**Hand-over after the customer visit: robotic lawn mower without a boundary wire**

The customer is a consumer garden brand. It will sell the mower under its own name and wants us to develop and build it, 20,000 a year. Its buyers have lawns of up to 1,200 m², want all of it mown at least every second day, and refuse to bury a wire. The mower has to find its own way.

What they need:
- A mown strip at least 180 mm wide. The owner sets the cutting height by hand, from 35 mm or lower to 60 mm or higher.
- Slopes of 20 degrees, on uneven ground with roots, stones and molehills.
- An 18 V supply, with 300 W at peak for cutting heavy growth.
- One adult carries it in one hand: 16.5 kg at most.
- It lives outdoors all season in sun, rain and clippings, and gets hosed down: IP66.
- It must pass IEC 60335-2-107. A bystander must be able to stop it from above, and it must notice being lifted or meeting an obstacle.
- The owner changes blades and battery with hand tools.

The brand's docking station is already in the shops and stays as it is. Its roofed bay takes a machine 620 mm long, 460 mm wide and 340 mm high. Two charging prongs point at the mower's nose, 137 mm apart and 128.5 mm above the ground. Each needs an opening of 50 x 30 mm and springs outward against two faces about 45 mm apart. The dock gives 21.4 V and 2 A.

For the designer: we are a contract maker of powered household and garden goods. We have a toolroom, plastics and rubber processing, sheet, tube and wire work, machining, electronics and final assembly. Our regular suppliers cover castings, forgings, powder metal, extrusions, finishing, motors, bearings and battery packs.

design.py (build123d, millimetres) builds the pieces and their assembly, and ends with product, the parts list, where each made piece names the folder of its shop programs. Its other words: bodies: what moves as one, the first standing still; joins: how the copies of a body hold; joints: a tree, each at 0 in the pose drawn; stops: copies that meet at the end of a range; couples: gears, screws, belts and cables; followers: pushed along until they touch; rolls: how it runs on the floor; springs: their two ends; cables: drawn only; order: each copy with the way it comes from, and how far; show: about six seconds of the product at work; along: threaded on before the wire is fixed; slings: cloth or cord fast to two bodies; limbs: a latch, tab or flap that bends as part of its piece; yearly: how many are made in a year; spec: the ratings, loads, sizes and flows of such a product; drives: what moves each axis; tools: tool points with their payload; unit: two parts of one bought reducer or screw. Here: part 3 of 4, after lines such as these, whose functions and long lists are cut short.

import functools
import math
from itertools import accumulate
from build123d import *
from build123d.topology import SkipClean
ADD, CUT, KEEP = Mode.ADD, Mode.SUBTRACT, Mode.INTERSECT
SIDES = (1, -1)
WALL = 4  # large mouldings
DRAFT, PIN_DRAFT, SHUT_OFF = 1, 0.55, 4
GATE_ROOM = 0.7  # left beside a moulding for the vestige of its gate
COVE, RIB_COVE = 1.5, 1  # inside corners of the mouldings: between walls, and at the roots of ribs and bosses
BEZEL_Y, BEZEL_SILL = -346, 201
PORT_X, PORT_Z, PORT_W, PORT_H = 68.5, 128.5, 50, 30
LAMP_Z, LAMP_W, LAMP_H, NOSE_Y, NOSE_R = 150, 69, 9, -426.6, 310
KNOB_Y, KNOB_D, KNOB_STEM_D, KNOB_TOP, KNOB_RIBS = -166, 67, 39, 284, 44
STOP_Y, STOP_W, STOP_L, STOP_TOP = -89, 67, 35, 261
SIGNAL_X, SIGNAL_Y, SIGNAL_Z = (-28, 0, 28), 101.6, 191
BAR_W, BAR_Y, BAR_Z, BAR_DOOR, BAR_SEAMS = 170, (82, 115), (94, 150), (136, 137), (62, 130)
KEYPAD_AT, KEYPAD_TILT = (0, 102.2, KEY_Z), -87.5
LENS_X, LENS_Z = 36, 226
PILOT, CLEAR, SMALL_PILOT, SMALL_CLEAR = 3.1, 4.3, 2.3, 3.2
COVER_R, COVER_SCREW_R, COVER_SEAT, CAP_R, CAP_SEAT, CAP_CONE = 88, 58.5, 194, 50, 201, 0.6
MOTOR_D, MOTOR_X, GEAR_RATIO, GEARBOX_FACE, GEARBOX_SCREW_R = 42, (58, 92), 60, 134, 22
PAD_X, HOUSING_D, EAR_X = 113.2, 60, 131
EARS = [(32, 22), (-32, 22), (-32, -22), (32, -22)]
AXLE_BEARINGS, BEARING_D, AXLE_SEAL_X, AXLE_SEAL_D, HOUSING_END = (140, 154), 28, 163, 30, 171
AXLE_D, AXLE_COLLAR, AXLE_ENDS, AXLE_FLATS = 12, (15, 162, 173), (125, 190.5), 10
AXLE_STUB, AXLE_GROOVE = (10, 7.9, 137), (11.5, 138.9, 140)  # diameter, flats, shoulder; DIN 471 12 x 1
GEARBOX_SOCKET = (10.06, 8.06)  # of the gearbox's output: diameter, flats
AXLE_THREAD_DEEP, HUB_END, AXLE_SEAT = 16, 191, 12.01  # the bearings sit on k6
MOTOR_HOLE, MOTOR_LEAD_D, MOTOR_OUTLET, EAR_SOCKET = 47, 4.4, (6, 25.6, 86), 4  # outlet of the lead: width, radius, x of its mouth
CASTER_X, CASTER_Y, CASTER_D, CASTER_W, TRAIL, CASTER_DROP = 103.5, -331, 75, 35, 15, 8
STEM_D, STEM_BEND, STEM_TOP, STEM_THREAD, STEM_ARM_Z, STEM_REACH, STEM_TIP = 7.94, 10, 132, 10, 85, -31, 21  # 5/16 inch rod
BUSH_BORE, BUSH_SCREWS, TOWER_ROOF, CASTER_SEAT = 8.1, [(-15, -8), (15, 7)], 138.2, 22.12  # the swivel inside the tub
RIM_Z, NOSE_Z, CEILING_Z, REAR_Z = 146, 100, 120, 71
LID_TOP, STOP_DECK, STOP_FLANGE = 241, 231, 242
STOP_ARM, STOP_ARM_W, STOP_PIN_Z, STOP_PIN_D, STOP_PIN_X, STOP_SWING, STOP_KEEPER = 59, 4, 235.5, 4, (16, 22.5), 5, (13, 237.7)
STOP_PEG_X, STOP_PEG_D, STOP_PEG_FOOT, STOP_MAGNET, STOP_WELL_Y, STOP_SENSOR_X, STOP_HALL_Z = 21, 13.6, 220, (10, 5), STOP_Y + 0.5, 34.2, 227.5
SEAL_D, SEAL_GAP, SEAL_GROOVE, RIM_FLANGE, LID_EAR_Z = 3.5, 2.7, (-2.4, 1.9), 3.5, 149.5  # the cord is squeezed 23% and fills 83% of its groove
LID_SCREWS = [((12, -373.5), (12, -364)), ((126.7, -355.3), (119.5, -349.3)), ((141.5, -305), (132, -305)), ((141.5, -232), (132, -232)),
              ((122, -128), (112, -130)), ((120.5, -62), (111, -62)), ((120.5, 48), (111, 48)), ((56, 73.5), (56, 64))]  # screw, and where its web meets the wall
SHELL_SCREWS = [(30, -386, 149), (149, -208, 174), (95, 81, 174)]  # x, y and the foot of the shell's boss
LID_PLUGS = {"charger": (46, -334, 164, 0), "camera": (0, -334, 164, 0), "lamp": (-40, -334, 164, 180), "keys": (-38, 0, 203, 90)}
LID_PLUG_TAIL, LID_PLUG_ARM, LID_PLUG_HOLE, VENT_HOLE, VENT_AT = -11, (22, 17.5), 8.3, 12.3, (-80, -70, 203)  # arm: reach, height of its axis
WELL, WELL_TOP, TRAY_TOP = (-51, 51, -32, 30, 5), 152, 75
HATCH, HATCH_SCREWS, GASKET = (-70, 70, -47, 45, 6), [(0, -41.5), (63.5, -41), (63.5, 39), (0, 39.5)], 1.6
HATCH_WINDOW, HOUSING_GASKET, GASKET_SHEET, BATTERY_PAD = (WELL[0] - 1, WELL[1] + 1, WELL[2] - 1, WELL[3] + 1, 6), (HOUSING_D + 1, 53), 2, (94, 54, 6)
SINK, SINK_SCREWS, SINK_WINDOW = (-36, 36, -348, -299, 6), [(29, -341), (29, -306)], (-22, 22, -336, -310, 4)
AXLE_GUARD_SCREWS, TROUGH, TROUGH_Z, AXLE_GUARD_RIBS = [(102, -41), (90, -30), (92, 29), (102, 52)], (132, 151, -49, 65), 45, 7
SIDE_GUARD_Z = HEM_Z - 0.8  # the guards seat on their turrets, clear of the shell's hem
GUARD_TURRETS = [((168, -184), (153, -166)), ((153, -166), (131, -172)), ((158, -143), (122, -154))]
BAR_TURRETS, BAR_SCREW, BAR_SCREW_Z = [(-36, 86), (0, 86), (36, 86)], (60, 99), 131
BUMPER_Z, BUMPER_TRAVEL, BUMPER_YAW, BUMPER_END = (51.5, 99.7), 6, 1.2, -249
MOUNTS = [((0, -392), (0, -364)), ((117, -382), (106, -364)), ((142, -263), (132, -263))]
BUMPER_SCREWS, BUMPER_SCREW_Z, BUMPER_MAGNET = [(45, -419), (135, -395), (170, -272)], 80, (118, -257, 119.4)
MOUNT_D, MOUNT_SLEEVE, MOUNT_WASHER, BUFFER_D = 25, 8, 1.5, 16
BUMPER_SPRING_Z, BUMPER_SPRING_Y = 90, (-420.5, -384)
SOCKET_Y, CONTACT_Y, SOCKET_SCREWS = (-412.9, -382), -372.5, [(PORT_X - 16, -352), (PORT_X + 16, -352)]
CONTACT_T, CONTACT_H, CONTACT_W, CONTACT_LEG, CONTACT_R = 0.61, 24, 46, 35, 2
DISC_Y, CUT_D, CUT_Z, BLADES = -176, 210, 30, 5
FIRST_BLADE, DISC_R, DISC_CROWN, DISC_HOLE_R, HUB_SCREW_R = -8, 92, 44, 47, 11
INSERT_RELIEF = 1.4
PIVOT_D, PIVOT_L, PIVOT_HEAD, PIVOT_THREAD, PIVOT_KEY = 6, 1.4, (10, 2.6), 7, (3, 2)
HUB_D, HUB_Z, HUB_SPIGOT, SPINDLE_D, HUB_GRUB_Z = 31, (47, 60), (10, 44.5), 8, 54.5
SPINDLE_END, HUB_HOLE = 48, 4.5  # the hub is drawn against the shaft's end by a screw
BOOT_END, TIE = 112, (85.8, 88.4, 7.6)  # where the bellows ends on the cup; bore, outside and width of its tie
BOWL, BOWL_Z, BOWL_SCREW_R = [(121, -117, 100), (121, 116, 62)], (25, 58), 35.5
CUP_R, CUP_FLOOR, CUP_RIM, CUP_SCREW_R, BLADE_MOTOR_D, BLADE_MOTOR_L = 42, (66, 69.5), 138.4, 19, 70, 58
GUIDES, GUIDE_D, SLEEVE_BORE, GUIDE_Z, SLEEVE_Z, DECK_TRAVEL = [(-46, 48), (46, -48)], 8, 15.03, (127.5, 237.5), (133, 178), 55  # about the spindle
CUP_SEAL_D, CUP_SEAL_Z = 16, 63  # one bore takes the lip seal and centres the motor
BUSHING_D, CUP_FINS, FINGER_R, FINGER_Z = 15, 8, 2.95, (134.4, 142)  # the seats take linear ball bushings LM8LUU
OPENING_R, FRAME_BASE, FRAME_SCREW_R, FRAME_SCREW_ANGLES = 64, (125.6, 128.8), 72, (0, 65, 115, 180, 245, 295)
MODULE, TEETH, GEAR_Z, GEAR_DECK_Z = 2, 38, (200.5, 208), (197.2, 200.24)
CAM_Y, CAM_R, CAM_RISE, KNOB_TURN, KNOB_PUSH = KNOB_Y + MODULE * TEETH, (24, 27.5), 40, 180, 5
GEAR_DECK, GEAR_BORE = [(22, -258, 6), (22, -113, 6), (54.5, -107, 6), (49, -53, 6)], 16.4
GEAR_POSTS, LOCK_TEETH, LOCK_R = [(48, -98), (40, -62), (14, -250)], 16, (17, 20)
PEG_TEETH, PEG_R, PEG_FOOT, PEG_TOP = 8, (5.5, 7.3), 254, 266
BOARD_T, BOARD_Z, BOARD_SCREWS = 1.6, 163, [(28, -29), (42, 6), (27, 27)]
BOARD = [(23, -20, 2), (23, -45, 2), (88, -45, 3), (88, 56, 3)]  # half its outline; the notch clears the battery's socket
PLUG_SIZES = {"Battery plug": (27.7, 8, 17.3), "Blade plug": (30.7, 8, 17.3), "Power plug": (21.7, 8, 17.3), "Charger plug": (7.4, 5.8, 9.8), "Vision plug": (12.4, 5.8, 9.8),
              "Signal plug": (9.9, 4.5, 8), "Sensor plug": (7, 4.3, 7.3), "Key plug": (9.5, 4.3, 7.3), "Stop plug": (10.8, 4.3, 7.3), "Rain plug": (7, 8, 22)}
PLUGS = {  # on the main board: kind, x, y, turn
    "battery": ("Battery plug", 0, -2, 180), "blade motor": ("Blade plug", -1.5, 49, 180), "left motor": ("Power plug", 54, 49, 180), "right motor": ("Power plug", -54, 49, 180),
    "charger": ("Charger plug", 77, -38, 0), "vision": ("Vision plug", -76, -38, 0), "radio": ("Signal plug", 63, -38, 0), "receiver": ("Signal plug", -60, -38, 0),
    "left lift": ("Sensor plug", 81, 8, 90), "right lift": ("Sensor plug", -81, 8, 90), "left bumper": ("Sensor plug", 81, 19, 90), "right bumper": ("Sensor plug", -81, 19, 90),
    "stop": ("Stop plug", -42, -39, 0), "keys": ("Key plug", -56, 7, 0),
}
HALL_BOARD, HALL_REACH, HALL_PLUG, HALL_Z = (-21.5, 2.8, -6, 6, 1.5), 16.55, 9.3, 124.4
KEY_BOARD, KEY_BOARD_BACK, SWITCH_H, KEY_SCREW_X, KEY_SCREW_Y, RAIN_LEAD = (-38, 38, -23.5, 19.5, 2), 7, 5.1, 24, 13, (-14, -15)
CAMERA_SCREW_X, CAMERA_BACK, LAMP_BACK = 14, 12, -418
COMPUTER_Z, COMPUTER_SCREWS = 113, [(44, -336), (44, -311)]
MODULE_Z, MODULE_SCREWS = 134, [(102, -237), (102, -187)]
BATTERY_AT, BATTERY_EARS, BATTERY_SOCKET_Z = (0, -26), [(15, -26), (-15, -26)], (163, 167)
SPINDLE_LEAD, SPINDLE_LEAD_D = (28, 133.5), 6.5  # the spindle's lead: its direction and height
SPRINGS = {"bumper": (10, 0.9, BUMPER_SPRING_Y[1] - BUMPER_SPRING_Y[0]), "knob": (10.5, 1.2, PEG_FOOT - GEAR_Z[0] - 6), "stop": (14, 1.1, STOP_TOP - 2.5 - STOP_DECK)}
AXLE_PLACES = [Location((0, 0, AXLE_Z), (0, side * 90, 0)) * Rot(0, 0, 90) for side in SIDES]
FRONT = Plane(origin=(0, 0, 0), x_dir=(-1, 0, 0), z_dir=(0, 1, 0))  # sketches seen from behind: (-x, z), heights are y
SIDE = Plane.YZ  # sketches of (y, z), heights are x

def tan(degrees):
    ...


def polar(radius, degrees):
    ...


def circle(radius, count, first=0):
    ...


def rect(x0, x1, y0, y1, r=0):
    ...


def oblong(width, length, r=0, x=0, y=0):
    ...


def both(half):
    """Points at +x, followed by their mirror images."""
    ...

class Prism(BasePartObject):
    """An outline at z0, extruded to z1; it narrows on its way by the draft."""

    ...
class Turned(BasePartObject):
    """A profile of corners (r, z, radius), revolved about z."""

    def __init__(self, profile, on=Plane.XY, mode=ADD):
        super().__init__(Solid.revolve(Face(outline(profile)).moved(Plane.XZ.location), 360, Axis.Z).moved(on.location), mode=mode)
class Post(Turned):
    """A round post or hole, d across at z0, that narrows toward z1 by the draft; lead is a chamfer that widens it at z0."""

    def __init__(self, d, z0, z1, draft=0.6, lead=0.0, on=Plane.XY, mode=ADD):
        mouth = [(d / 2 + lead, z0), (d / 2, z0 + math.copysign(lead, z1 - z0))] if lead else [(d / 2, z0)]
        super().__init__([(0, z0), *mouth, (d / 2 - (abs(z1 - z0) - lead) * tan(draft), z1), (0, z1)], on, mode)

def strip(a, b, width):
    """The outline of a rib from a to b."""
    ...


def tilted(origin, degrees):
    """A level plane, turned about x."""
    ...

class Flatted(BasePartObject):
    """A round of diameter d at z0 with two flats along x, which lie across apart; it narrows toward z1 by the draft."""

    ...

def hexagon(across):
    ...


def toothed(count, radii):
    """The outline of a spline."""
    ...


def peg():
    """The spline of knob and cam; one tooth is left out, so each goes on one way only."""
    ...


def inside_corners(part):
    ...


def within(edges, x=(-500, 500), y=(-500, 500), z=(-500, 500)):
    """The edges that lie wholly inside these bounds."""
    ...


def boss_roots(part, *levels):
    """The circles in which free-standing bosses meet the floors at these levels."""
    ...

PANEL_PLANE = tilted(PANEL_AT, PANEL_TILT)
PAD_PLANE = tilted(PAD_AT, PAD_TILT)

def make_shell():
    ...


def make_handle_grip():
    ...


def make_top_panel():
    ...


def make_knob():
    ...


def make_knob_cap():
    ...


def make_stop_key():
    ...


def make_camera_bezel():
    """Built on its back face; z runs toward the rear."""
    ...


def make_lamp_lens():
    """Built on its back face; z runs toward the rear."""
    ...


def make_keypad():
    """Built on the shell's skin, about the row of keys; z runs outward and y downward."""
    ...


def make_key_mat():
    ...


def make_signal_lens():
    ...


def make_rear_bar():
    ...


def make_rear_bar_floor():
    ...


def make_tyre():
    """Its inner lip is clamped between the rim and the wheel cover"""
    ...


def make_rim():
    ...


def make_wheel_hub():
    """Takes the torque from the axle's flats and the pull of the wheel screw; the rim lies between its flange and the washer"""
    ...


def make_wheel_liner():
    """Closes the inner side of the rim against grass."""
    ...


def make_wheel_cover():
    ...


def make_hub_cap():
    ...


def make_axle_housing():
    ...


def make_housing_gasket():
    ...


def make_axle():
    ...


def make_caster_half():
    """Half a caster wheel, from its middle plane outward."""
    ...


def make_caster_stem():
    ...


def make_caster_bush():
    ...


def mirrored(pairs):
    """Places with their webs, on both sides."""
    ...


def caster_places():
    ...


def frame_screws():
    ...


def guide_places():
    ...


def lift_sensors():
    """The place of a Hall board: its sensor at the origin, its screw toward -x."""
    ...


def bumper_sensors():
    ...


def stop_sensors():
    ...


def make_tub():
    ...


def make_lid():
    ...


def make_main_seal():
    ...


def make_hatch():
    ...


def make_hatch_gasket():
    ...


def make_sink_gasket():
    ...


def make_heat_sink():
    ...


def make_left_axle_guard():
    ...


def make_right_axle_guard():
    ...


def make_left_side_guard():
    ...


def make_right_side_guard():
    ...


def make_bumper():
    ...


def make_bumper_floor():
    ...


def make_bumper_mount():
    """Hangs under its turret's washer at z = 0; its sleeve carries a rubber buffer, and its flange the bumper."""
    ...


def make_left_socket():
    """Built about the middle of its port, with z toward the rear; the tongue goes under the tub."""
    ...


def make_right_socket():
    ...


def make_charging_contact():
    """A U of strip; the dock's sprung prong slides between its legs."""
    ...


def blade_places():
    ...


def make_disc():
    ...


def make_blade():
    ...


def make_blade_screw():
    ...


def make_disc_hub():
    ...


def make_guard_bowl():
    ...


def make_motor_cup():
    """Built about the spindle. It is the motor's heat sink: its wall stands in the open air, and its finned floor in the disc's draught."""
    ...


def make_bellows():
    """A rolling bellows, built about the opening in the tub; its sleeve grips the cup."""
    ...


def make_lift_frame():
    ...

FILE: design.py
def make_cam():
    """Built about its axis; the cup's finger lies on the ramp at -y."""
    foot, top, (inner, outer) = FRAME_BASE[1], GEAR_DECK_Z[1] + 0.3, CAM_R
    slope = CAM_RISE / KNOB_TURN
    start = FINGER_Z[0] + FINGER_R - FINGER_R / math.cos(math.atan(math.degrees(slope) / inner)) - 0.03
    with BuildPart() as cam:
        Post(62, foot, foot + 3, DRAFT)
        Prism(rect(-37.5, -28, -3, 3), foot, foot + 3, 0.5)
        for angle in range(-10, KNOB_TURN + 11, 10):
            high = start + slope * angle - foot - 1
            lean = high * tan(0.6)
            with BuildSketch(Plane((0, 0, foot + 1), x_dir=(*polar(1, 270 + angle), 0), z_dir=(*polar(1, 180 + angle), 0))):
                Polygon((inner - lean, 0), (outer - 0.5 + lean, 0), (outer - 0.5, high), (inner, high), align=None)
        loft()
        Prism(strip(polar(20, KNOB_TURN + 280.5), polar(31, KNOB_TURN + 280.5), 3), foot + 56, foot + 3, 1.2, mode=CUT)  # draft on the ramp's end
        Post(19.2, foot + 1, GEAR_DECK_Z[0] - 0.3, 0.55)  # its shoulder keeps it under the gear deck when the mower is turned over
        fillet(within(inside_corners(cam.part), z=(foot + 3, foot + 3)), RIB_COVE)
        Post(GEAR_BORE - 0.25, GEAR_DECK_Z[0] - 0.3, top, 0.55)
        Post(10.9, foot, top - 3, 0.5, 0.5, mode=CUT)
        Prism(peg(), top, GEAR_Z[1] + 2, 0.5)
        Post(PILOT, GEAR_Z[1] + 2, top - 3, PIN_DRAFT, 0.4, mode=CUT)
    return cam.part


def make_gear_deck():
    foot, top = GEAR_DECK_Z
    with BuildPart() as deck:
        Prism(both(GEAR_DECK), foot, top, 0)
        with Locations((0, KNOB_Y), (0, CAM_Y)):
            Post(GEAR_BORE, foot, top, 0, mode=CUT)
        with Locations(*both(GEAR_POSTS)):
            Post(CLEAR, foot, top, 0, mode=CUT)
    return deck.part


def gear_wheel(turn):
    """A spur gear of 20 degrees with a sunk web."""
    pitch_r = MODULE * TEETH / 2
    base = pitch_r * math.cos(math.radians(20))
    involute = lambda r: math.degrees(math.sqrt((r / base) ** 2 - 1) - math.acos(base / r))
    half = lambda r: 90 / TEETH - math.degrees(0.075 * MODULE / pitch_r) + involute(pitch_r) - involute(max(r, base))
    radii = (pitch_r - 1.25 * MODULE, pitch_r - 0.1 * MODULE, pitch_r + MODULE)
    with BuildPart() as gear:
        with BuildSketch(Plane.XY.offset(GEAR_Z[0])):
            with BuildLine():
                for k in range(TEETH):
                    at = turn + k * 360 / TEETH
                    for side in SIDES:
                        ThreePointArc(*(polar(r, at + side * half(r)) for r in radii))
                    Line(polar(radii[2], at - half(radii[2])), polar(radii[2], at + half(radii[2])))
                    Line(polar(radii[0], at + half(radii[0])), polar(radii[0], at + 360 / TEETH - half(radii[0])))
            make_face()
        extrude(amount=GEAR_Z[1] - GEAR_Z[0])
        Post(2 * radii[0] - 5, GEAR_Z[1], GEAR_Z[0] + 3, 2, mode=CUT)
        fillet(boss_roots(gear.part, GEAR_Z[0] + 3), COVE)
    return gear.part


def make_cam_gear():
    with BuildPart() as gear:
        add(gear_wheel(270 + 180 / TEETH))
        Post(19.6, GEAR_Z[0] + 1, GEAR_Z[1] + 4.5)
        Prism(peg(), GEAR_Z[0], GEAR_Z[1] + 2, 0.5, 0.12, mode=CUT)
        Post(CLEAR, GEAR_Z[1] + 2, GEAR_Z[1] + 4.5, 0, mode=CUT)
    return gear.part


def make_knob_gear():
    with BuildPart() as gear:
        add(gear_wheel(90))
        Flatted(26, 22, GEAR_Z[0] + 1, 224, 0.6)
        Flatted(20.4, 16.4, 224, GEAR_Z[0] + 3, 0.5, mode=CUT)
        Flatted(21.8, 17.8, 224, 223, 45, mode=CUT)
        Prism(rect(8.7, 10.8, -1.1, 1.1), GEAR_Z[0] + 3, 222.5, 0.5)  # key: the shaft goes in one way only
        Turned([(0, GEAR_Z[0]), (11, GEAR_Z[0]), (10.9, GEAR_DECK_Z[1]), (8.1, GEAR_DECK_Z[1]), (8, GEAR_DECK_Z[0]),
                (5.5, GEAR_DECK_Z[0]), (5.4, GEAR_Z[0] - 0.1), (0, GEAR_Z[0] - 0.1)])
    return gear.part


def make_knob_shaft():
    collar = (LID_TOP - 7, LID_TOP - 3)
    with BuildPart() as shaft:
        Prism(toothed(LOCK_TEETH, LOCK_R), collar[0], collar[1] - 1, 0.6)
        Prism(toothed(LOCK_TEETH, LOCK_R), collar[1] - 1, collar[1], 35, -3 * tan(0.6))  # leads into the lock ring
        Prism(rect(LOCK_R[1] - GATE_ROOM, LOCK_R[1] + 1, -3, 3), *collar, -DRAFT, mode=CUT)  # the tooth that takes the gate is shorter
        Flatted(20.3, 16.3, collar[0], 212, 0.7)
        Prism(rect(8.4, 12, -1.4, 1.4), 212, collar[0] - 4, 0.7, mode=CUT)
        Turned([(0, collar[1]), (10.08, collar[1]), (9.88, PEG_FOOT - 1.5), (9.2, PEG_FOOT), (0, PEG_FOOT)])
        Prism(peg(), PEG_FOOT, PEG_TOP, 0.5)
        Post(12.6, 212, PEG_FOOT - 3, 0.5, mode=CUT)
        Post(PILOT, PEG_TOP, PEG_FOOT, PIN_DRAFT, 0.4, mode=CUT)
    return shaft.part


# ---------------------------------------------------------------- boards and springs


def bare_board(plan, holes):
    with BuildPart() as board:
        Prism(plan, 0, BOARD_T, 0)
        with Locations(*holes):
            Post(SMALL_CLEAR, 0, BOARD_T, 0, mode=CUT)
    return board.part


def make_main_board():
    return bare_board(both(BOARD), both(BOARD_SCREWS))


def make_hall_board():
    """The sensor lies at the origin."""
    return bare_board(rect(*HALL_BOARD), [(-HALL_REACH, 0)])


def make_key_board():
    return bare_board(rect(*KEY_BOARD), both([(KEY_SCREW_X, KEY_SCREW_Y)]))


def ring(bore, outside, length):
    with BuildPart() as plain:
        Turned(rect(bore / 2, outside / 2, 0, length))
    return plain.part


def coil(outside, wire, length):
    return ring(outside - 2 * wire, outside, length)


def make_bumper_spring():
    return coil(*SPRINGS["bumper"])


def make_knob_spring():
    return coil(*SPRINGS["knob"])


def make_stop_spring():
    return coil(*SPRINGS["stop"])


# ---------------------------------------------------------------- bought parts


def make_tapping_screw(d, length):
    head, high = 1.9 * d, 0.83 * d
    with BuildPart() as screw:
        Turned([(0, -length), (0.1 * d, -length), (d / 2, 0.8 * d - length), (d / 2, 0), (head / 2, 0), (head / 2, 0.58 * high), (0.33 * head, high), (0, high)])
        with PolarLocations(0, 2, 0, 180):
            Prism(oblong(d, 0.2 * d), high, 0.4 * high, 0, mode=CUT)
    return screw.part


def make_machine_screw(d, length, button=True):
    """ISO 7380 button head, or ISO 4762 cap head."""
    r, high, key = ({4: (3.8, 2.2, 2.5), 6: (5.25, 3.3, 4)} if button else {4: (3.5, 4, 3)})[d]
    crown = [(r, 0.15 * high), (0.85 * r, 0.55 * high), (0.45 * r, high)] if button else [(r, high - 0.4), (r - 0.35, high)]
    with BuildPart() as screw:
        Turned([(0, -length), (0.39 * d, -length), (d / 2, 0.12 * d - length), (d / 2, 0), (r, 0), *crown, (0, high)])
        Prism(hexagon(key), high, 0.4 * high, 0, mode=CUT)
    return screw.part


def make_rod(d, z0, z1, chamfer_by):
    """Dowel pin, disc magnet or set screw."""
    with BuildPart() as rod:
        Turned([(0, z0), (d / 2 - chamfer_by, z0), (d / 2, z0 + chamfer_by), (d / 2, z1 - chamfer_by), (d / 2 - chamfer_by, z1), (0, z1)])
    return rod.part


def make_insert():
    with BuildPart() as insert:
        Turned([(2, -6), (2.5, -6), (2.5, 0), (2.15, 0), (2, -INSERT_RELIEF)])
    return insert.part


def make_circlip():
    with BuildPart() as clip:
        add(ring(AXLE_GROOVE[0], 15.5, 1))
        Prism(rect(0, 9, -1, 1), 0, 1, 0, mode=CUT)
    return clip.part


def make_push_on_washer():
    with BuildPart() as washer:
        Turned([(3.95, 0), (6, 0), (7.5, 0.9), (7.5, 1.3), (5.9, 0.4), (3.95, 0.4)])
    return washer.part


def make_lip_seal(bore, outside, width):
    with BuildPart() as seal:
        r0, r1 = bore / 2, outside / 2 + 0.15  # its rubber case is oversize
        Turned([(r0 + 0.4, 0), (r1, 0), (r1, width), (r1 - 1.2, width), (r1 - 1.2, 1.2), (r0 + 1.4, 1.2),
                (r0 + 1.4, width - 0.5), (r0 + 0.3, width - 0.5), (r0 - 0.2, width - 1.5)])
    return seal.part


def make_wheel_motor_stator():
    (start, end), r = MOTOR_X, MOTOR_D / 2
    with BuildPart() as stator:
        Turned([(0, start), (r, start, 2), (r, end), (2.55, end), (2.55, end - 4), (12.4, end - 4),
                (12.4, start + 5), (2.55, start + 5), (2.55, start + 1.5), (0, start + 1.5)])
        width, radius, mouth = MOTOR_OUTLET
        Prism(rect(-width / 2, width / 2, r - 1, radius, 1), mouth, end, 0)  # turns the lead along the case
    return stator.part


def make_wheel_motor_rotor():
    """Magnet rotor, with the gearbox's sun pinion on its shaft."""
    start, end = MOTOR_X
    with BuildPart() as rotor:
        Turned([(0, start + 2), (2.5, start + 2), (2.5, start + 5.3), (12, start + 5.3), (12, end - 4.3), (2.5, end - 4.3),
                (2.5, end + 3.5), (4.5, end + 3.5), (4.5, end + 10), (0, end + 10)])
    return rotor.part


def make_gearbox_ring():
    start, face, r = MOTOR_X[1], GEARBOX_FACE, MOTOR_D / 2
    with BuildPart() as case:
        Turned([(6, start), (r, start), (r, face - 7.5), (26, face - 7.5), (26, face), (14.45, face), (14.45, face + 3),
                (10.05, face + 3), (10.05, face - 10), (17.5, face - 10), (17.5, start + 3), (6, start + 3)])
        with PolarLocations(GEARBOX_SCREW_R, 4):
            Post(4, face, face - 7.5, 0, mode=CUT)
    return case.part


def make_gearbox_carrier():
    """The three planet stages, and the output that takes the axle's flats."""
    start, step = MOTOR_X[1] + 3.3, AXLE_STUB[2]
    with BuildPart() as carrier:
        for stage in range(3):
            with Locations((0, 0, start + 9.5 * stage)):
                Post(32, 7, 9.5 if stage < 2 else 9.4, 0)
                with PolarLocations(11, 3, 60 * stage):
                    Post(12.4, 0, 7, 0)
        Post(20, start + 28, step, 0)
        Flatted(*GEARBOX_SOCKET, step, AXLE_ENDS[0] - 0.5, 0, mode=CUT)
    return carrier.part


def make_blade_motor_stator():
    foot, r = CUP_FLOOR[1], BLADE_MOTOR_D / 2
    top = foot + BLADE_MOTOR_L
    with BuildPart() as stator:
        Turned([(4.05, foot - 2), (7.95, foot - 2), (7.95, foot), (30, foot, 1), (30, foot + 6), (r, foot + 6), (r, top, 2), (0, top), (0, top - 2),
                (4.05, top - 2), (4.05, top - 8), (15.4, top - 8), (15.4, foot + 10), (4.05, foot + 10)])
        Prism(strip(polar(6, SPINDLE_LEAD[0]), polar(22, SPINDLE_LEAD[0]), 12), top, SPINDLE_LEAD[1] + 4, 0)
        with PolarLocations(CUP_SCREW_R, 4):
            Post(4, foot, foot + 9, 0, mode=CUT)
    return stator.part


def make_blade_motor_rotor():
    foot, r = CUP_FLOOR[1], SPINDLE_D / 2 - 0.01
    top = foot + BLADE_MOTOR_L
    with BuildPart() as rotor:
        Turned([(0, SPINDLE_END), (r - 0.5, SPINDLE_END), (r, SPINDLE_END + 0.5), (r, foot + 10.3),
                (15, foot + 10.3), (15, top - 8.3), (r, top - 8.3), (r, top - 3), (0, top - 3)])
        Prism(rect(-5, 5, -5, 0.5 - SPINDLE_D / 2), SPINDLE_END, HUB_GRUB_Z + 2.5, 0, mode=CUT)
        Post(4, SPINDLE_END, SPINDLE_END + 11, 0, mode=CUT)
    return rotor.part


def make_battery():
    """Fifteen 18650 cells between two holders, with the protection board and the plug on top."""
    foot = REAR_Z + 8
    with BuildPart() as pack:
        with GridLocations(19, 19, 5, 3):
            Post(18.4, foot + 1, foot + 66, 0)
        for z in (foot, foot + 61):
            Prism(oblong(101, 61, 6), z, z + 6, 0)
        Prism(oblong(90, 56, 3), foot + 67, WELL_TOP, 0)
        Prism(oblong(15, 6, 1.5, 0, BATTERY_AT[1] - (WELL[2] + WELL[3]) / 2), WELL_TOP, WELL_TOP + 9, 0)
    return pack.part


def make_battery_socket():
    """The pack plugs into it as it slides up the well."""
    ears, top = BATTERY_SOCKET_Z
    with BuildPart() as socket:
        Prism(oblong(19, 9, 2.5, *BATTERY_AT), WELL_TOP + 0.4, top, 0)
        Prism(oblong(38, 8, 2, *BATTERY_AT), ears, ears + 2, 0)
        Prism(oblong(16.6, 7.6, 2, *BATTERY_AT), WELL_TOP + 0.4, WELL_TOP + 9, 5, mode=CUT)
        with Locations(*BATTERY_EARS):
            Post(SMALL_CLEAR, ears, ears + 2, 0, mode=CUT)
    return socket.part


def make_battery_pad():
    with BuildPart() as pad:
        Prism(oblong(*BATTERY_PAD[:2], 4), 0, BATTERY_PAD[2], 0)
    return pad.part


def make_camera():
    """Stereo module in its aluminium bar, built on the bezel's back face."""
    with BuildPart() as camera:
        Prism(oblong(104, 24, 4, 0, LENS_Z), CAMERA_BACK, CAMERA_BACK + 2, 0)
        Prism(oblong(16, 24, 2, 0, LENS_Z), CAMERA_BACK + 2, CAMERA_BACK + 10, 0)
        with Locations(*both([(LENS_X, LENS_Z)])):
            Prism(oblong(28, 22, 3), CAMERA_BACK + 2, CAMERA_BACK + 8, 0)
            Turned([(0, 0.4), (3.5, 1.2), (4, 1.6), (7, 0.4), (7.5, 0.4), (7.5, CAMERA_BACK), (0, CAMERA_BACK)])
        with Locations(*both([(CAMERA_SCREW_X, LENS_Z)])):
            Post(SMALL_CLEAR, CAMERA_BACK, CAMERA_BACK + 2, 0, mode=CUT)
    return camera.part


def make_vision_computer():
    with BuildPart() as computer:
        add(bare_board(rect(-49, 49, -341, -306, 3), both(COMPUTER_SCREWS)))
        Prism(rect(*SINK_WINDOW), 0, NOSE_Z - GASKET - COMPUTER_Z, 0, -1.5)  # heat spreader
        Prism(rect(-30, 30, -340, -313, 1), BOARD_T, 7, 0)
    return computer.part


def make_radio_module(antenna):
    with BuildPart() as module:
        add(bare_board(rect(-21, 21, -30, 30, 3), [(0, -25), (0, 25)]))
        Prism(oblong(*antenna[:2], 2), BOARD_T, BOARD_T + antenna[2], 0)
    return module.part


def make_block(width, length, high):
    with BuildPart() as block:
        Prism(oblong(width, length, 0.8), 0, high, 0)
    return block.part


def make_plug(width, length, high):
    """Header with its latched, keyed plug."""
    with BuildPart() as plug:
        Prism(oblong(width, length), 0, high * 0.65, 0)
        Prism(oblong(width - 1.6, length - 1.6), high * 0.65, high, 0)
        Prism(oblong(width / 4, 1.6, 0, 0, length / 2), high * 0.4, high * 0.9, 0)
    return plug.part


def make_lid_plug():
    """A panel socket M8 on its O-ring, with the coupling nut and elbow of its mated plug."""
    reach, high = LID_PLUG_ARM
    with BuildPart() as plug:
        Turned([(0, LID_PLUG_TAIL), (3, LID_PLUG_TAIL), (3, LID_PLUG_TAIL + 2), (4, LID_PLUG_TAIL + 2), (4, 0), (6, 0), (6, 3), (4, 3), (4, 4), (5, 4), (5, 11), (4.7, 11),
                (4.7, high + 5, 2), (0, high + 5)])
        Post(8.6, 0, reach, 3, on=SIDE.shift_origin((0, 0, high)))
    return plug.part


def make_plug_nut():
    with BuildPart() as nut:
        Prism(hexagon(11), 0, 3, 0)
        Post(8, 0, 3, 0, mode=CUT)
    return nut.part


def make_ring_terminal():
    with BuildPart() as terminal:
        Post(6, 0, 0.6, 0)
        Prism(rect(-1.5, 1.5, 0, 8), 0, 0.6, 0)
        Post(3.4, 5, 11, 0, on=Plane((0, 0, 1.8), z_dir=(0, 1, 0)))
        Post(SMALL_CLEAR, 0, 0.6, 0, mode=CUT)
    return terminal.part


def make_vent():
    with BuildPart() as vent:
        Turned([(0, 4), (8, 4, 1), (8, 0), (6.05, 0), (6.05, -WALL), (6.6, -WALL), (5.6, -WALL - 3), (4.8, -WALL - 3), (4.8, 2.5), (0, 2.5)])
    return vent.part


# ---------------------------------------------------------------- assembly

OVER = Rot(180, 0, 0)
SPINDLE, KNOB, CAM, STOP = Pos(0, DISC_Y), Pos(0, KNOB_Y), Pos(0, CAM_Y), Pos(0, STOP_Y)
CASTERS = [Pos(*at) for at in caster_places()]
CASTER_AXLES = [caster * Pos(0, TRAIL, CASTER_D / 2) * Rot(0, -90, 0) for caster in CASTERS]
BEZEL_PLACE = FRONT.offset(BEZEL_Y).location
LAMP_PLACE = Pos(0, 0, LAMP_Z) * FRONT.offset(LAMP_BACK).location
KEYPAD_PLACE = tilted(KEYPAD_AT, KEYPAD_TILT).location
KEY_BOARD_PLACE = KEYPAD_PLACE * Pos(0, 0, -KEY_BOARD_BACK - BOARD_T)
SOCKETS = [Pos(side * PORT_X, 0, PORT_Z) * FRONT.location for side in SIDES]
HALL_PLACES = [*lift_sensors(), *bumper_sensors(), *stop_sensors()]

HALL_PLUGS = [at * Pos(-HALL_PLUG, 0, BOARD_T) * Rot(0, 0, 90) for at in HALL_PLACES]
RAIN_PLUG = KEY_BOARD_PLACE * Pos(RAIN_LEAD) * OVER
STOP_KEEPERS = both([(STOP_KEEPER[0], STOP_Y + STOP_ARM)])
MOUNT_PLACES = both([at for at, _ in MOUNTS])
MODULES = [Pos(side * MODULE_SCREWS[0][0], (MODULE_SCREWS[0][1] + MODULE_SCREWS[1][1]) / 2, MODULE_Z) for side in SIDES]


def from_above(places, z):
    return [Pos(x, y, z) for x, y in places]


def plug_places(kind):
    return [Pos(x, y, BOARD_Z + BOARD_T) * Rot(0, 0, turn) for name, x, y, turn in PLUGS.values() if name == kind]


def from_below(places, z):
    return [place * OVER for place in from_above(places, z)]


if __name__ == "__main__":
    long_screw, screw, short_screw, small_screw = (make_tapping_screw(*size) for size in ((3.9, 19), (3.9, 16), (3.9, 13), (2.9, 9.5)))
    m4x10, m4x12, magnet = make_machine_screw(4, 10), make_machine_screw(4, 12), make_rod(8, 0, 3, 0.15)
    tyre, rim, cover, hub_cap, housing, housing_gasket, axle = make_tyre(), make_rim(), make_wheel_cover(), make_hub_cap(), make_axle_housing(), make_housing_gasket(), make_axle()
    stator, rotor, gear_ring, carrier = make_wheel_motor_stator(), make_wheel_motor_rotor(), make_gearbox_ring(), make_gearbox_carrier()
    half, stem, bush, mount, contact = make_caster_half(), make_caster_stem(), make_caster_bush(), make_bumper_mount(), make_charging_contact()
    blade, blade_screw, hall_board, signal_lens = make_blade(), make_blade_screw(), make_hall_board(), make_signal_lens()
    pad_z, bearing_seats, sealing_washer = CUT_Z + PIVOT_L - 0.2, (CASTER_W / 2 - 7, -CASTER_W / 2), ring(4.5, 7, 1)
    plugs = {kind: make_plug(*size) for kind, size in PLUG_SIZES.items()}
    assembly = Compound(children=[
        make_tub(),  # Tub-1
        make_lid(),  # Lid-1
        Pos(0, 0, RIM_Z - SEAL_GAP / 2) * make_main_seal(),  # Main seal-1
        *[at * screw for at in from_above([at for at, _ in mirrored(LID_SCREWS)], LID_EAR_Z)],  # Lid screw
        *[Pos(x, y, z) * Rot(0, 0, turn) * make_lid_plug() for x, y, z, turn in LID_PLUGS.values()],  # Lid plug
        *[Pos(x, y, z - WALL - 3) * make_plug_nut() for x, y, z, _ in LID_PLUGS.values()],  # Plug nut
        Pos(VENT_AT) * make_vent(),  # Vent-1
        make_shell(),  # Shell-1
        *[Pos(x, y, foot - 3) * OVER * screw for x, y, foot in both(SHELL_SCREWS)],  # Shell screw
        make_handle_grip(),  # Handle grip-1
        PANEL_PLANE.location * make_top_panel(),  # Top panel-1
        BEZEL_PLACE * make_camera_bezel(),  # Camera bezel-1
        *[BEZEL_PLACE * at * make_rod(19, 0, 1, 0.1) for at in from_above(both([(LENS_X, LENS_Z)]), -1)],  # Camera window
        BEZEL_PLACE * make_camera(),  # Stereo camera-1
        *[BEZEL_PLACE * at * small_screw for at in from_above(both([(CAMERA_SCREW_X, LENS_Z)]), CAMERA_BACK + 2)],  # Camera screw
        LAMP_PLACE * make_lamp_lens(),  # Lamp lens-1
        LAMP_PLACE * make_block(LAMP_W, 12, 3),  # Lamp-1
        KEYPAD_PLACE * make_keypad(),  # Keypad-1
        KEYPAD_PLACE * make_key_mat(),  # Key mat-1
        KEY_BOARD_PLACE * make_key_board(),  # Key board-1
        *[KEY_BOARD_PLACE * at * small_screw for at in from_below(both([(KEY_SCREW_X, KEY_SCREW_Y)]), 0)],  # Key board screw
        *[Pos(x, SIGNAL_Y - abs(x) / 50, SIGNAL_Z) * FRONT.location * signal_lens for x in SIGNAL_X],  # Signal lens
        PAD_PLANE.location * Pos(0, 18, -WALL) * OVER * make_block(50, 14, 2),  # Rain sensor-1
        STOP * make_stop_key(),  # Stop key-1
        *[STOP * at * make_rod(STOP_MAGNET[0], 0, STOP_MAGNET[1], 0.15) for at in from_above(both([(STOP_PEG_X, 0)]), STOP_PEG_FOOT)],  # Stop magnet
        *[at * ring(SMALL_CLEAR, 12, 1) for at in from_above(STOP_KEEPERS, STOP_KEEPER[1])],  # Stop washer
        *[at * small_screw for at in from_above(STOP_KEEPERS, STOP_KEEPER[1] + 1)],  # Stop screw
        STOP * Pos(0, 0, STOP_DECK) * make_stop_spring(),  # Stop spring-1
        # height knob, gears and cam
        KNOB * make_knob(),  # Knob-1
        KNOB * make_knob_cap(),  # Knob cap-1
        KNOB * Pos(0, 0, PEG_TOP + 2.5) * short_screw,  # Knob screw-1
        KNOB * make_knob_shaft(),  # Knob shaft-1
        KNOB * Pos(0, 0, LID_TOP + 3) * make_lip_seal(20, 28, 4),  # Knob seal-1
        KNOB * Pos(0, 0, GEAR_Z[0] + 3) * make_knob_spring(),  # Knob spring-1
        KNOB * make_knob_gear(),  # Knob gear-1
        CAM * make_cam_gear(),  # Cam gear-1
        CAM * Pos(0, 0, GEAR_Z[1] + 4.5) * short_screw,  # Cam screw-1
        CAM * make_cam(),  # Cam-1
        make_gear_deck(),  # Gear deck-1
        *[at * short_screw for at in from_above(both(GEAR_POSTS), GEAR_DECK_Z[1])],  # Gear deck screw
        # lift and cutting unit
        make_lift_frame(),  # Lift frame-1
        *[at * screw for at in from_below(frame_screws(), CEILING_Z)],  # Frame screw
        *[at * make_rod(GUIDE_D, *GUIDE_Z, 0.8) for at in from_above(guide_places(), 0)],  # Guide rod
        SPINDLE * make_bellows(),  # Bellows-1
        SPINDLE * Pos(0, 0, BOOT_END - 0.7 * TIE[2]) * ring(*TIE),  # Bellows tie-1
        SPINDLE * make_motor_cup(),  # Motor cup-1
        *[at * ring(GUIDE_D + 0.04, BUSHING_D, SLEEVE_Z[1] - SLEEVE_Z[0]) for at in from_above(guide_places(), SLEEVE_Z[0])],  # Guide bushing
        SPINDLE * Pos(0, 0, CUP_SEAL_Z) * make_lip_seal(SPINDLE_D, CUP_SEAL_D, 4),  # Spindle seal-1
        SPINDLE * make_blade_motor_stator(),  # Blade motor stator-1
        SPINDLE * make_blade_motor_rotor(),  # Blade motor rotor-1
        *[SPINDLE * at * sealing_washer for at in from_below(circle(CUP_SCREW_R, 4), CUP_FLOOR[0])],  # Motor washer
        *[SPINDLE * at * m4x10 for at in from_below(circle(CUP_SCREW_R, 4), CUP_FLOOR[0] - 1)],  # Motor screw
        SPINDLE * make_guard_bowl(),  # Guard bowl-1
        *[SPINDLE * at * m4x12 for at in from_below(circle(BOWL_SCREW_R, 4, 45), BOWL_Z[1] - WALL)],  # Bowl screw
        SPINDLE * make_disc_hub(),  # Disc hub-1
        SPINDLE * Pos(0, 0.5 - SPINDLE_D / 2 - 10, HUB_GRUB_Z) * Rot(90, 0, 0) * make_rod(4, -10, 0, 0.45),  # Hub set screw-1
        SPINDLE * Pos(0, 0, HUB_SPIGOT[1]) * OVER * m4x12,  # Hub screw-1
        SPINDLE * make_disc(),  # Disc-1
        *[SPINDLE * at * m4x12 for at in from_below(circle(HUB_SCREW_R, 3, 90), DISC_CROWN)],  # Disc screw
        *[SPINDLE * at * Pos(0, 0, pad_z) * OVER * make_insert() for at in blade_places()],  # Blade insert
        *[SPINDLE * at * Pos(0, 0, pad_z - PIVOT_L) * blade for at in blade_places()],  # Blade
        *[SPINDLE * at * Pos(0, 0, pad_z) * blade_screw for at in blade_places()],  # Blade screw
        # wheel drives: left, then right
        *[at * housing for at in AXLE_PLACES],  # Axle housing
        *[at * Pos(0, 0, PAD_X + GASKET - GASKET_SHEET) * housing_gasket for at in AXLE_PLACES],  # Housing gasket
        *[at * ear * screw for at in AXLE_PLACES for ear in from_above(EARS, EAR_X + 3)],  # Housing screw
        *[at * Rot(0, 0, 90 - 90 * side) * stator for side, at in zip(SIDES, AXLE_PLACES)],  # Wheel motor stator
        *[at * rotor for at in AXLE_PLACES],  # Wheel motor rotor
        *[at * gear_ring for at in AXLE_PLACES],  # Gearbox ring
        *[at * carrier for at in AXLE_PLACES],  # Gearbox carrier
        *[at * hole * sealing_washer for at in AXLE_PLACES for hole in from_above(circle(GEARBOX_SCREW_R, 4), GEARBOX_FACE + 3.5)],  # Gearbox washer
        *[at * hole * make_machine_screw(4, 10, False) for at in AXLE_PLACES for hole in from_above(circle(GEARBOX_SCREW_R, 4), GEARBOX_FACE + 4.5)],  # Gearbox screw
        *[at * Pos(0, 0, x) * ring(17.1, BEARING_D, 8) for at in AXLE_PLACES for x in AXLE_BEARINGS],  # Axle bearing outer
        *[at * Pos(0, 0, x) * ring(12, 17.1, 8) for at in AXLE_PLACES for x in AXLE_BEARINGS],  # Axle bearing inner
        *[at * Pos(0, 0, AXLE_BEARINGS[0] + 8) * ring(12.2, 16, AXLE_BEARINGS[1] - AXLE_BEARINGS[0] - 8) for at in AXLE_PLACES],  # Bearing spacer
        *[at * Pos(0, 0, AXLE_SEAL_X) * make_lip_seal(AXLE_COLLAR[0], AXLE_SEAL_D, 7) for at in AXLE_PLACES],  # Axle seal
        *[at * Pos(0, 0, AXLE_BEARINGS[0] - 1) * make_circlip() for at in AXLE_PLACES],  # Circlip
        *[at * axle for at in AXLE_PLACES],  # Axle
        *[at * make_wheel_hub() for at in AXLE_PLACES],  # Wheel hub
        *[at * rim for at in AXLE_PLACES],  # Rim
        *[at * make_wheel_liner() for at in AXLE_PLACES],  # Wheel liner
        *[at * tyre for at in AXLE_PLACES],  # Tyre
        *[at * Pos(0, 0, HUB_END) * ring(6.4, 30, 1.5) for at in AXLE_PLACES],  # Wheel washer
        *[at * Pos(0, 0, HUB_END + 1.5) * make_machine_screw(6, 16) for at in AXLE_PLACES],  # Wheel screw
        *[at * cover for at in AXLE_PLACES],  # Wheel cover
        *[at * hole * screw for at in AXLE_PLACES for hole in from_above(circle(COVER_SCREW_R, 4), COVER_SEAT + 2.2)],  # Cover screw
        *[at * hub_cap for at in AXLE_PLACES],  # Hub cap
        # casters
        *[at * stem for at in CASTERS],  # Caster stem
        *[at * bush for at in CASTERS],  # Caster bush
        *[at * hole * short_screw for at in CASTERS for hole in from_below(BUSH_SCREWS, NOSE_Z - 3)],  # Bush screw
        *[at * Pos(0, 0, STEM_TOP) * ring(4.3, 12, 1) for at in CASTERS],  # Stem washer
        *[at * Pos(0, 0, STEM_TOP + 1) * ring(4.2, 10, 2) for at in CASTERS],  # Stem magnet
        *[at * Pos(0, 0, STEM_TOP + 3) * m4x10 for at in CASTERS],  # Stem screw
        *[at * make_rod(14, TOWER_ROOF - 1, TOWER_ROOF, 0.1) for at in CASTERS],  # Thrust disc
        *[at * turn * half for at in CASTER_AXLES for turn in (Rot(0, 0, 0), Rot(0, 180, 0))],  # Caster half
        *[at * Pos(0, 0, x) * ring(12.5, 22, 7) for at in CASTER_AXLES for x in bearing_seats],  # Caster bearing outer
        *[at * Pos(0, 0, x) * ring(8, 12.5, 7) for at in CASTER_AXLES for x in bearing_seats],  # Caster bearing inner
        *[at * turn * Pos(0, 0, CASTER_W / 2) * make_push_on_washer() for at in CASTER_AXLES for turn in (Rot(0, 0, 0), OVER)],  # Push-on washer
        # bumper and charging ports
        make_bumper(),  # Bumper-1
        make_bumper_floor(),  # Bumper floor-1
        *[at * screw for at in from_below(both(BUMPER_SCREWS), BUMPER_SCREW_Z - 2.5)],  # Bumper screw
        *[at * magnet for at in from_above(both([BUMPER_MAGNET[:2]]), BUMPER_MAGNET[2] - 3)],  # Bumper magnet
        *[at * ring(CLEAR, MOUNT_D, MOUNT_WASHER) for at in from_above(MOUNT_PLACES, NOSE_Z)],  # Mount washer
        *[at * ring(MOUNT_SLEEVE - 0.2, BUFFER_D, 3) for at in from_above(MOUNT_PLACES, BUMPER_Z[1] - 3.3)],  # Bumper buffer
        *[at * mount for at in from_above(MOUNT_PLACES, NOSE_Z)],  # Bumper mount
        *[at * long_screw for at in from_below(MOUNT_PLACES, NOSE_Z - 7)],  # Mount screw
        *[Pos(side * PORT_X, BUMPER_SPRING_Y[0], BUMPER_SPRING_Z) * FRONT.location * make_bumper_spring() for side in SIDES],  # Bumper spring
        SOCKETS[0] * make_left_socket(),  # Left socket-1
        SOCKETS[1] * make_right_socket(),  # Right socket-1
        *[at * Pos(0, 0, CONTACT_Y + CONTACT_T) * OVER * contact for at in SOCKETS],  # Charging contact
        *[at * Pos(0, 0, CONTACT_Y + CONTACT_T) * make_ring_terminal() for at in SOCKETS],  # Ring terminal
        *[at * Pos(0, 0, CONTACT_Y + CONTACT_T + 0.6) * small_screw for at in SOCKETS],  # Contact screw
        *[at * short_screw for at in from_below(both(SOCKET_SCREWS), NOSE_Z - 3.2)],  # Socket screw
        # underside
        Pos(0, (WELL[2] + WELL[3]) / 2) * make_battery(),  # Battery-1
        make_battery_socket(),  # Battery socket-1
        *[at * small_screw for at in from_above(BATTERY_EARS, BATTERY_SOCKET_Z[0] + 2)],  # Battery socket screw
        Pos(0, (WELL[2] + WELL[3]) / 2, TRAY_TOP) * make_battery_pad(),  # Battery pad-1
        make_hatch(),  # Hatch-1
        Pos(0, 0, REAR_Z - GASKET) * make_hatch_gasket(),  # Hatch gasket-1
        *[at * short_screw for at in from_below(both(HATCH_SCREWS), REAR_Z - GASKET - 3.2)],  # Hatch screw
        make_heat_sink(),  # Heat sink-1
        Pos(0, 0, NOSE_Z - GASKET) * make_sink_gasket(),  # Sink gasket-1
        *[at * short_screw for at in from_below(both(SINK_SCREWS), NOSE_Z - GASKET - 3)],  # Sink screw
        make_left_axle_guard(),  # Left axle guard-1
        make_right_axle_guard(),  # Right axle guard-1
        *[at * short_screw for at in from_below(both(AXLE_GUARD_SCREWS), REAR_Z - 3)],  # Axle guard screw
        make_left_side_guard(),  # Left side guard-1
        make_right_side_guard(),  # Right side guard-1
        *[at * screw for at in from_below(both([at for at, _ in GUARD_TURRETS]), SIDE_GUARD_Z - 3)],  # Side guard screw
        make_rear_bar(),  # Rear bar-1
        make_rear_bar_floor(),  # Rear bar floor-1
        *[at * screw for at in from_below(both([BAR_SCREW]), BAR_SCREW_Z - 2.5)],  # Bar screw
        *[at * screw for at in from_below(BAR_TURRETS, BAR_Z[0])],  # Bar floor screw
        # electronics
        Pos(0, 0, BOARD_Z) * make_main_board(),  # Main board-1
        *[at * small_screw for at in from_above(both(BOARD_SCREWS), BOARD_Z + BOARD_T)],  # Board screw
        *[at * plugs["Battery plug"] for at in plug_places("Battery plug")],  # Battery plug
        *[at * plugs["Blade plug"] for at in plug_places("Blade plug")],  # Blade plug
        *[at * plugs["Power plug"] for at in plug_places("Power plug")],  # Power plug
        *[at * plugs["Charger plug"] for at in plug_places("Charger plug")],  # Charger plug
        *[at * plugs["Vision plug"] for at in plug_places("Vision plug")],  # Vision plug
        *[at * plugs["Signal plug"] for at in plug_places("Signal plug")],  # Signal plug
        *[at * plugs["Key plug"] for at in plug_places("Key plug")],  # Key plug
        *[at * plugs["Stop plug"] for at in plug_places("Stop plug")],  # Stop plug
        *[at * plugs["Sensor plug"] for at in [*HALL_PLUGS, *plug_places("Sensor plug")]],  # Sensor plug
        RAIN_PLUG * plugs["Rain plug"],  # Rain plug-1
        *[at * hall_board for at in HALL_PLACES],  # Hall board
        *[at * Pos(-HALL_REACH, 0, BOARD_T) * small_screw for at in HALL_PLACES],  # Hall screw
        Pos(0, 0, COMPUTER_Z) * make_vision_computer(),  # Vision computer-1
        *[at * small_screw for at in from_above(both(COMPUTER_SCREWS), COMPUTER_Z + BOARD_T)],  # Computer screw
        MODULES[0] * make_radio_module((26, 34, 4)),  # Radio module-1
        MODULES[1] * make_radio_module((36, 36, 10)),  # Satellite receiver-1
        *[at * small_screw for at in from_above(both(MODULE_SCREWS), MODULE_Z + BOARD_T)],  # Module screw
    ])


# ---------------------------------------------------------------- product

GREY, BLACK, DARK = "#a6a8ab plastic", "#1e1e20 plastic", "#343436 plastic"
MADE = {
    ("ASA", GREY): ["Shell", "Handle grip", "Wheel cover"],
    ("ASA", DARK): ["Knob", "Knob cap", "Hub cap", "Keypad"],
    ("ASA", BLACK): ["Left socket", "Right socket"],
    ("ASA", "#e3261c plastic"): ["Stop key"],
    ("PC", "#0c0c0d plastic"): ["Top panel", "Camera bezel"],
    ("PC", "#c9cacb plastic"): ["Lamp lens"],
    ("PC", "#6f7073 plastic"): ["Signal lens"],
    ("PP-GF30", DARK): ["Rear bar", "Rear bar floor", "Left side guard", "Right side guard", "Left axle guard", "Right axle guard"],
    ("PBT-GF30", DARK): ["Tub", "Lid", "Hatch", "Guard bowl", "Bumper", "Bumper floor"],
    ("PBT-GF30", BLACK): ["Rim", "Wheel liner"],
    ("PA6-GF30", DARK): ["Disc"],
    ("PA6-GF30", BLACK): ["Lift frame", "Knob shaft", "Caster half"],
    ("PA6", BLACK): ["Knob gear"],
    ("acetal (POM)", BLACK): ["Caster bush", "Bumper mount"],
    ("acetal (POM)", "white plastic"): ["Cam", "Cam gear"],
    ("silicone", "#b4b5b7 plastic"): ["Key mat"],
    ("rubber EPDM", "black rubber"): ["Tyre", "Bellows", "Housing gasket", "Hatch gasket", "Sink gasket"],
    ("foam", "dark grey plastic"): ["Battery pad"],
    ("aluminium A380", "dark grey paint"): ["Axle housing", "Heat sink", "Motor cup"],
    ("sintered stainless steel", "stainless steel"): ["Wheel hub"],
    ("aluminium 6061-T6", "aluminium"): ["Disc hub"],
    ("steel DC01", "zinc steel"): ["Gear deck"],
    ("stainless steel 303", "stainless steel"): ["Axle"],
    ("stainless steel 304", "stainless steel"): ["Caster stem", "Blade screw", "Bumper spring", "Knob spring", "Stop spring"],
    ("stainless steel 420", "stainless steel"): ["Blade"],
    ("phosphor bronze", "nickel"): ["Charging contact"],
    ("FR4", "green plastic"): ["Main board", "Hall board", "Key board"],
}
STANDARD = {
    "TAPPING 3.9x19": ["Mount screw"],
    "TAPPING 3.9x16": ["Lid screw", "Shell screw", "Frame screw", "Housing screw", "Cover screw",
                       "Bumper screw", "Side guard screw", "Bar screw", "Bar floor screw"],
    "TAPPING 3.9x13": ["Knob screw", "Cam screw", "Gear deck screw", "Bush screw", "Socket screw", "Hatch screw", "Sink screw", "Axle guard screw"],
    "TAPPING 2.9x9.5": ["Camera screw", "Key board screw", "Contact screw", "Board screw", "Hall screw", "Computer screw", "Module screw", "Battery socket screw", "Stop screw"],
    # These machine screws, and the blade screws, carry a locking patch on their threads
    "ISO7380 M4x10": ["Motor screw", "Stem screw"], "ISO7380 M4x12": ["Disc screw", "Hub screw", "Bowl screw"], "ISO7380 M6x16": ["Wheel screw"], "ISO4762 M4x10": ["Gearbox screw"],
    "ISO4026 M4x10": ["Hub set screw"],
    "MAGNET 8x3": ["Bumper magnet"], "MAGNET 10x5": ["Stop magnet"],  # each magnet is fitted with the pole that works its switch
}
GEAR_MOTOR = f"planetary gearbox 42 mm, three stages {GEAR_RATIO}:1, on a brushless motor 18 V 40 W 4000 rpm with Hall sensors"
LID_PLUG = "sealed panel connector M8 with O-ring and angled keyed plug, 3 to 8 ways, 3 to 1.5 A, IP67"
BLADE_MOTOR = "brushless motor 70 mm 18 V, 150 W rated and 300 W peak at 2800 rpm down to 15 V and 20 A, with Hall sensors, winding thermistor and two sealed ball bearings"


def unit(name, material, finish, grams, **more):
    return {"bought": name, "material": material, "finish": finish, "grams": grams, **more}


def tapped(places, z0, z1, d=4, pitch=0.7):
    return [{"male": False, "d": d, "pitch": pitch, "from": [x, y, z0], "to": [x, y, z1]} for x, y in places]


PIECES = {name: {"folder": name.lower().replace(" ", "_"), "material": material, "finish": finish} for (material, finish), names in MADE.items() for name in names}
PIECES |= {name: {"bought": size} for size, names in STANDARD.items() for name in names}
PIECES |= {
    "Wheel motor stator": unit(GEAR_MOTOR, "steel", "blackened steel", 270),
    "Wheel motor rotor": unit(GEAR_MOTOR, "steel", "steel", 85),
    "Gearbox ring": unit(GEAR_MOTOR, "steel", "steel", 280, threads=tapped(circle(GEARBOX_SCREW_R, 4), GEARBOX_FACE, GEARBOX_FACE - 7.5)),
    "Gearbox carrier": unit(GEAR_MOTOR, "steel", "steel", 160),
    "Blade motor stator": unit(BLADE_MOTOR, "steel", "aluminium", 820, threads=tapped(circle(CUP_SCREW_R, 4), CUP_FLOOR[1], CUP_FLOOR[1] + 9)),
    "Blade motor rotor": unit(BLADE_MOTOR, "steel", "steel", 230, threads=tapped([(0, 0)], SPINDLE_END, SPINDLE_END + 11)),
    "Battery": unit("lithium-ion pack 5S3P 18 V 7.5 Ah with protection board, thermistor and fuse", "lithium-ion cells", "#2458b3 plastic", 1000),
    "Battery socket": unit("blind-mate battery connector with screw ears: two contacts of 30 A, one for the thermistor", "PA6", "black plastic", 7),
    "Stereo camera": unit("stereo camera module 5 V 2 W, IP66", "aluminium", "#101218 plastic", 60),
    "Camera window": unit("cover glass 19 x 1", "glass", "clear", 0.7),
    "Vision computer": unit("vision computer module 18 V 6 W with heat spreader, gap pad and lamp driver", "FR4", "green plastic", 75),
    "Satellite receiver": unit("RTK receiver module 5 V 1 W with patch antenna and ground plane", "FR4", "#c9b897 plastic", 65),
    "Radio module": unit("Wi-Fi and Bluetooth module 5 V 1 W with antennas", "FR4", "green plastic", 18),
    "Lamp": unit("potted LED lamp module 5 V 2 W", "PC", "white plastic", 5),
    "Rain sensor": unit("capacitive rain sensor pad 3.3 V, potted", "FR4", "black plastic", 6),
    **{kind: unit(f"header with keyed latching plug, Micro-Fit 3.0, {ways} ways, 8.5 A a pin", "PA6", "black plastic", ways / 4)
       for kind, ways in (("Battery plug", 16), ("Blade plug", 18), ("Power plug", 12))},
    **{kind: unit(f"header with keyed plug, {series}", "PA6", "white plastic", 0.8) for kind, series in (
        ("Charger plug", "JST XH, 2 ways, 3 A"), ("Vision plug", "JST XH, 4 ways, 3 A"), ("Signal plug", "JST PH, 4 ways, 2 A"), ("Sensor plug", "latching, JST GH, 3 ways, 1 A"),
        ("Key plug", "latching, JST GH, 5 ways, 1 A"), ("Stop plug", "latching, JST GH, 6 ways, 1 A"), ("Rain plug", "latching and sealed, JST JWPF, 2 ways, 3 A"))},
    "Guide bushing": unit("linear ball bushing LM8LUU, 8 x 15 x 45, sealed and greased", "bearing steel 100Cr6", "steel", 31),
    "Bearing spacer": unit("spacer sleeve 12.2 x 16 x 6", "steel", "steel", 4),

    "Bumper buffer": unit("rubber ring 8 x 16 x 3, 60 Shore A", "rubber EPDM", "black rubber", 0.5),
    "Mount washer": unit("mudguard washer 4.3 x 25 x 1.5", "stainless steel 304", "stainless steel", 5.6),
    "Stop washer": unit("mudguard washer 3.2 x 12 x 1", "stainless steel 304", "stainless steel", 0.8),
    "Axle bearing outer": unit("ball bearing 6001-2RS, 12 x 28 x 8", "steel", "steel", 15),
    "Axle bearing inner": unit("ball bearing 6001-2RS, 12 x 28 x 8", "steel", "steel", 7),
    "Caster bearing outer": unit("ball bearing 608-2RS, 8 x 22 x 7", "stainless steel 420", "stainless steel", 8),
    "Caster bearing inner": unit("ball bearing 608-2RS, 8 x 22 x 7", "stainless steel 420", "stainless steel", 4),
    "Blade insert": unit("knurled heat-set insert M4 x 6 with a relieved mouth", "brass", "brass", 0.35, threads=tapped([(0, 0)], -INSERT_RELIEF, -6)),
    "Guide rod": unit("guide rod 8 h7 x 110, hardened and ground", "stainless steel 420", "stainless steel", 43),
    "Main seal": unit("sealing cord 3.5, spliced to a ring", "silicone", "#d06030 plastic", 15),
    "Lid plug": unit(LID_PLUG, "PA6", "black plastic", 6, threads=[{"male": True, "d": 8, "pitch": 0.5, "from": [0, 0, -WALL], "to": [0, 0, LID_PLUG_TAIL + 2]}]),
    "Plug nut": unit("panel nut M8 x 0.5", "brass", "nickel", 1.4, threads=tapped([(0, 0)], 3, 0, 8, 0.5)),
    "Ring terminal": unit("crimp ring terminal M3", "copper", "nickel", 0.5),
    **dict.fromkeys(("Motor washer", "Gearbox washer"), unit("bonded sealing washer M4, 4.5 x 7 x 1, with NBR lip", "stainless steel 304", "stainless steel", 0.15)),
    "Thrust disc": unit("blank shim 14 x 1, not magnetic", "phosphor bronze", "phosphor bronze", 1.4),
    "Vent": unit("snap-in membrane vent 12 with O-ring, IP67", "PA6", "black plastic", 1),
    "Axle seal": unit("shaft seal 15 x 30 x 7", "rubber NBR", "black rubber", 4),
    "Spindle seal": unit("shaft seal 8 x 16 x 4", "rubber NBR", "black rubber", 1),
    "Knob seal": unit("shaft seal 20 x 28 x 4", "rubber NBR", "black rubber", 2),
    "Bellows tie": unit("cable tie 7.6 x 370", "PA6", "black plastic", 3, flexible=True),
    "Circlip": unit("circlip DIN 471 12 x 1", "stainless spring steel 301", "stainless steel", 0.6, flexible=True),
    "Push-on washer": unit("push-on retaining washer 8", "stainless spring steel 301", "stainless steel", 0.4, flexible=True),
    "Wheel washer": unit("mudguard washer 6.4 x 30 x 1.5", "stainless steel 304", "stainless steel", 8),
    "Stem washer": unit("washer DIN 9021 M4", "stainless steel 304", "stainless steel", 0.8),
    "Stem magnet": unit("ring magnet 10 x 4.2 x 2, N35", "NdFeB", "nickel", 1),
}
# The stem screw passes through the lift magnet, so it is A2, which is not magnetic; its head swivels on the bronze thrust disc
PIECES["Stem screw"] |= {"material": "stainless steel 304", "finish": "stainless steel"}
PIECES["Blade screw"]["threads"] = [{"male": True, "d": 4, "pitch": 0.7, "from": [0, 0, 0], "to": [0, 0, PIVOT_THREAD]}]

X, Y, Z = (1, 0, 0), (0, 1, 0), (0, 0, 1)
UP, DOWN, FORE, AFT = Z, (0, 0, -1), (0, -1, 0), Y
HANDS = {"left": 1, "right": -1}


def copies(name, count, group=0):
    """The names of count copies; with a group, the next so many."""
    return [f"{name}-{group * count + k + 1}" for k in range(count)]


def one_each(*names, group=0):
    return [f"{name}-{group + 1}" for name in names]


def joint(name, kind, on, at, axis, moves=None, **more):
    return {"name": name, "type": kind, "on": on, "moves": moves or name, "at": at, "axis": axis, **more}


def joined(how, base, *others):
    return [[other, base, how] for other in others]


BOARD_PLUGS = [f"{kind}-{k + 1 + len(HALL_PLUGS) * (kind == 'Sensor plug')}" for kind in PLUG_SIZES for k in range(len(plug_places(kind)))]
BODIES = {
    "chassis": ["Tub-1"],
    "knob gear": ["Knob gear-1"],
    "knob": one_each("Knob", "Knob cap", "Knob screw", "Knob shaft"),
    "cam": one_each("Cam", "Cam gear", "Cam screw"),
    "deck": one_each("Motor cup", "Spindle seal", "Blade motor stator", "Guard bowl", "Bellows tie")
    + copies("Guide bushing", 2) + copies("Motor washer", 4) + copies("Motor screw", 4) + copies("Bowl screw", 4),
    "disc": one_each("Blade motor rotor", "Disc hub", "Hub set screw", "Hub screw", "Disc") + copies("Disc screw", 3) + copies("Blade insert", BLADES) + copies("Blade screw", BLADES),
    "stop key": ["Stop key-1", *copies("Stop magnet", 2)],
    "bumper": one_each("Bumper", "Bumper floor") + copies("Bumper screw", 6) + copies("Bumper magnet", 2),
}
JOINTS = [
    joint("cutting height", "hinge", "chassis", (0, KNOB_Y, GEAR_Z[0]), Z, "knob gear", range=[0, KNOB_TURN],
          after={"knob push": -KNOB_PUSH}, holds_by=["Knob shaft-1", "Lid-1"]),
    joint("knob push", "slide", "knob gear", (0, KNOB_Y, LID_TOP - 20), Z, "knob", range=[-KNOB_PUSH, 0]),
    joint("cam", "hinge", "chassis", (0, CAM_Y, GEAR_Z[0]), Z),
    # The cam sets 40 mm of the lift, from 30 to 70 mm of cut; the rest is float
    joint("lift", "slide", "chassis", (0, DISC_Y, sum(SLEEVE_Z) / 2), Z, "deck", range=[0, DECK_TRAVEL]),
    joint("disc", "hinge", "deck", (0, DISC_Y, CUP_FLOOR[1]), Z),
    joint("stop key", "hinge", "chassis", (0, STOP_Y + STOP_ARM, STOP_PIN_Z), X, range=[0, STOP_SWING]),
    # A blow on one flank drives that side back, and the middle by half as much
    joint("bumper", "turn-slide", "chassis", (*MOUNTS[0][0], BUMPER_Z[1]), Y, about=Z,
          range={"slide": [0, BUMPER_TRAVEL], "turn": [-BUMPER_YAW, BUMPER_YAW]}, after={"bumper.slide": BUMPER_TRAVEL / 2}),
]
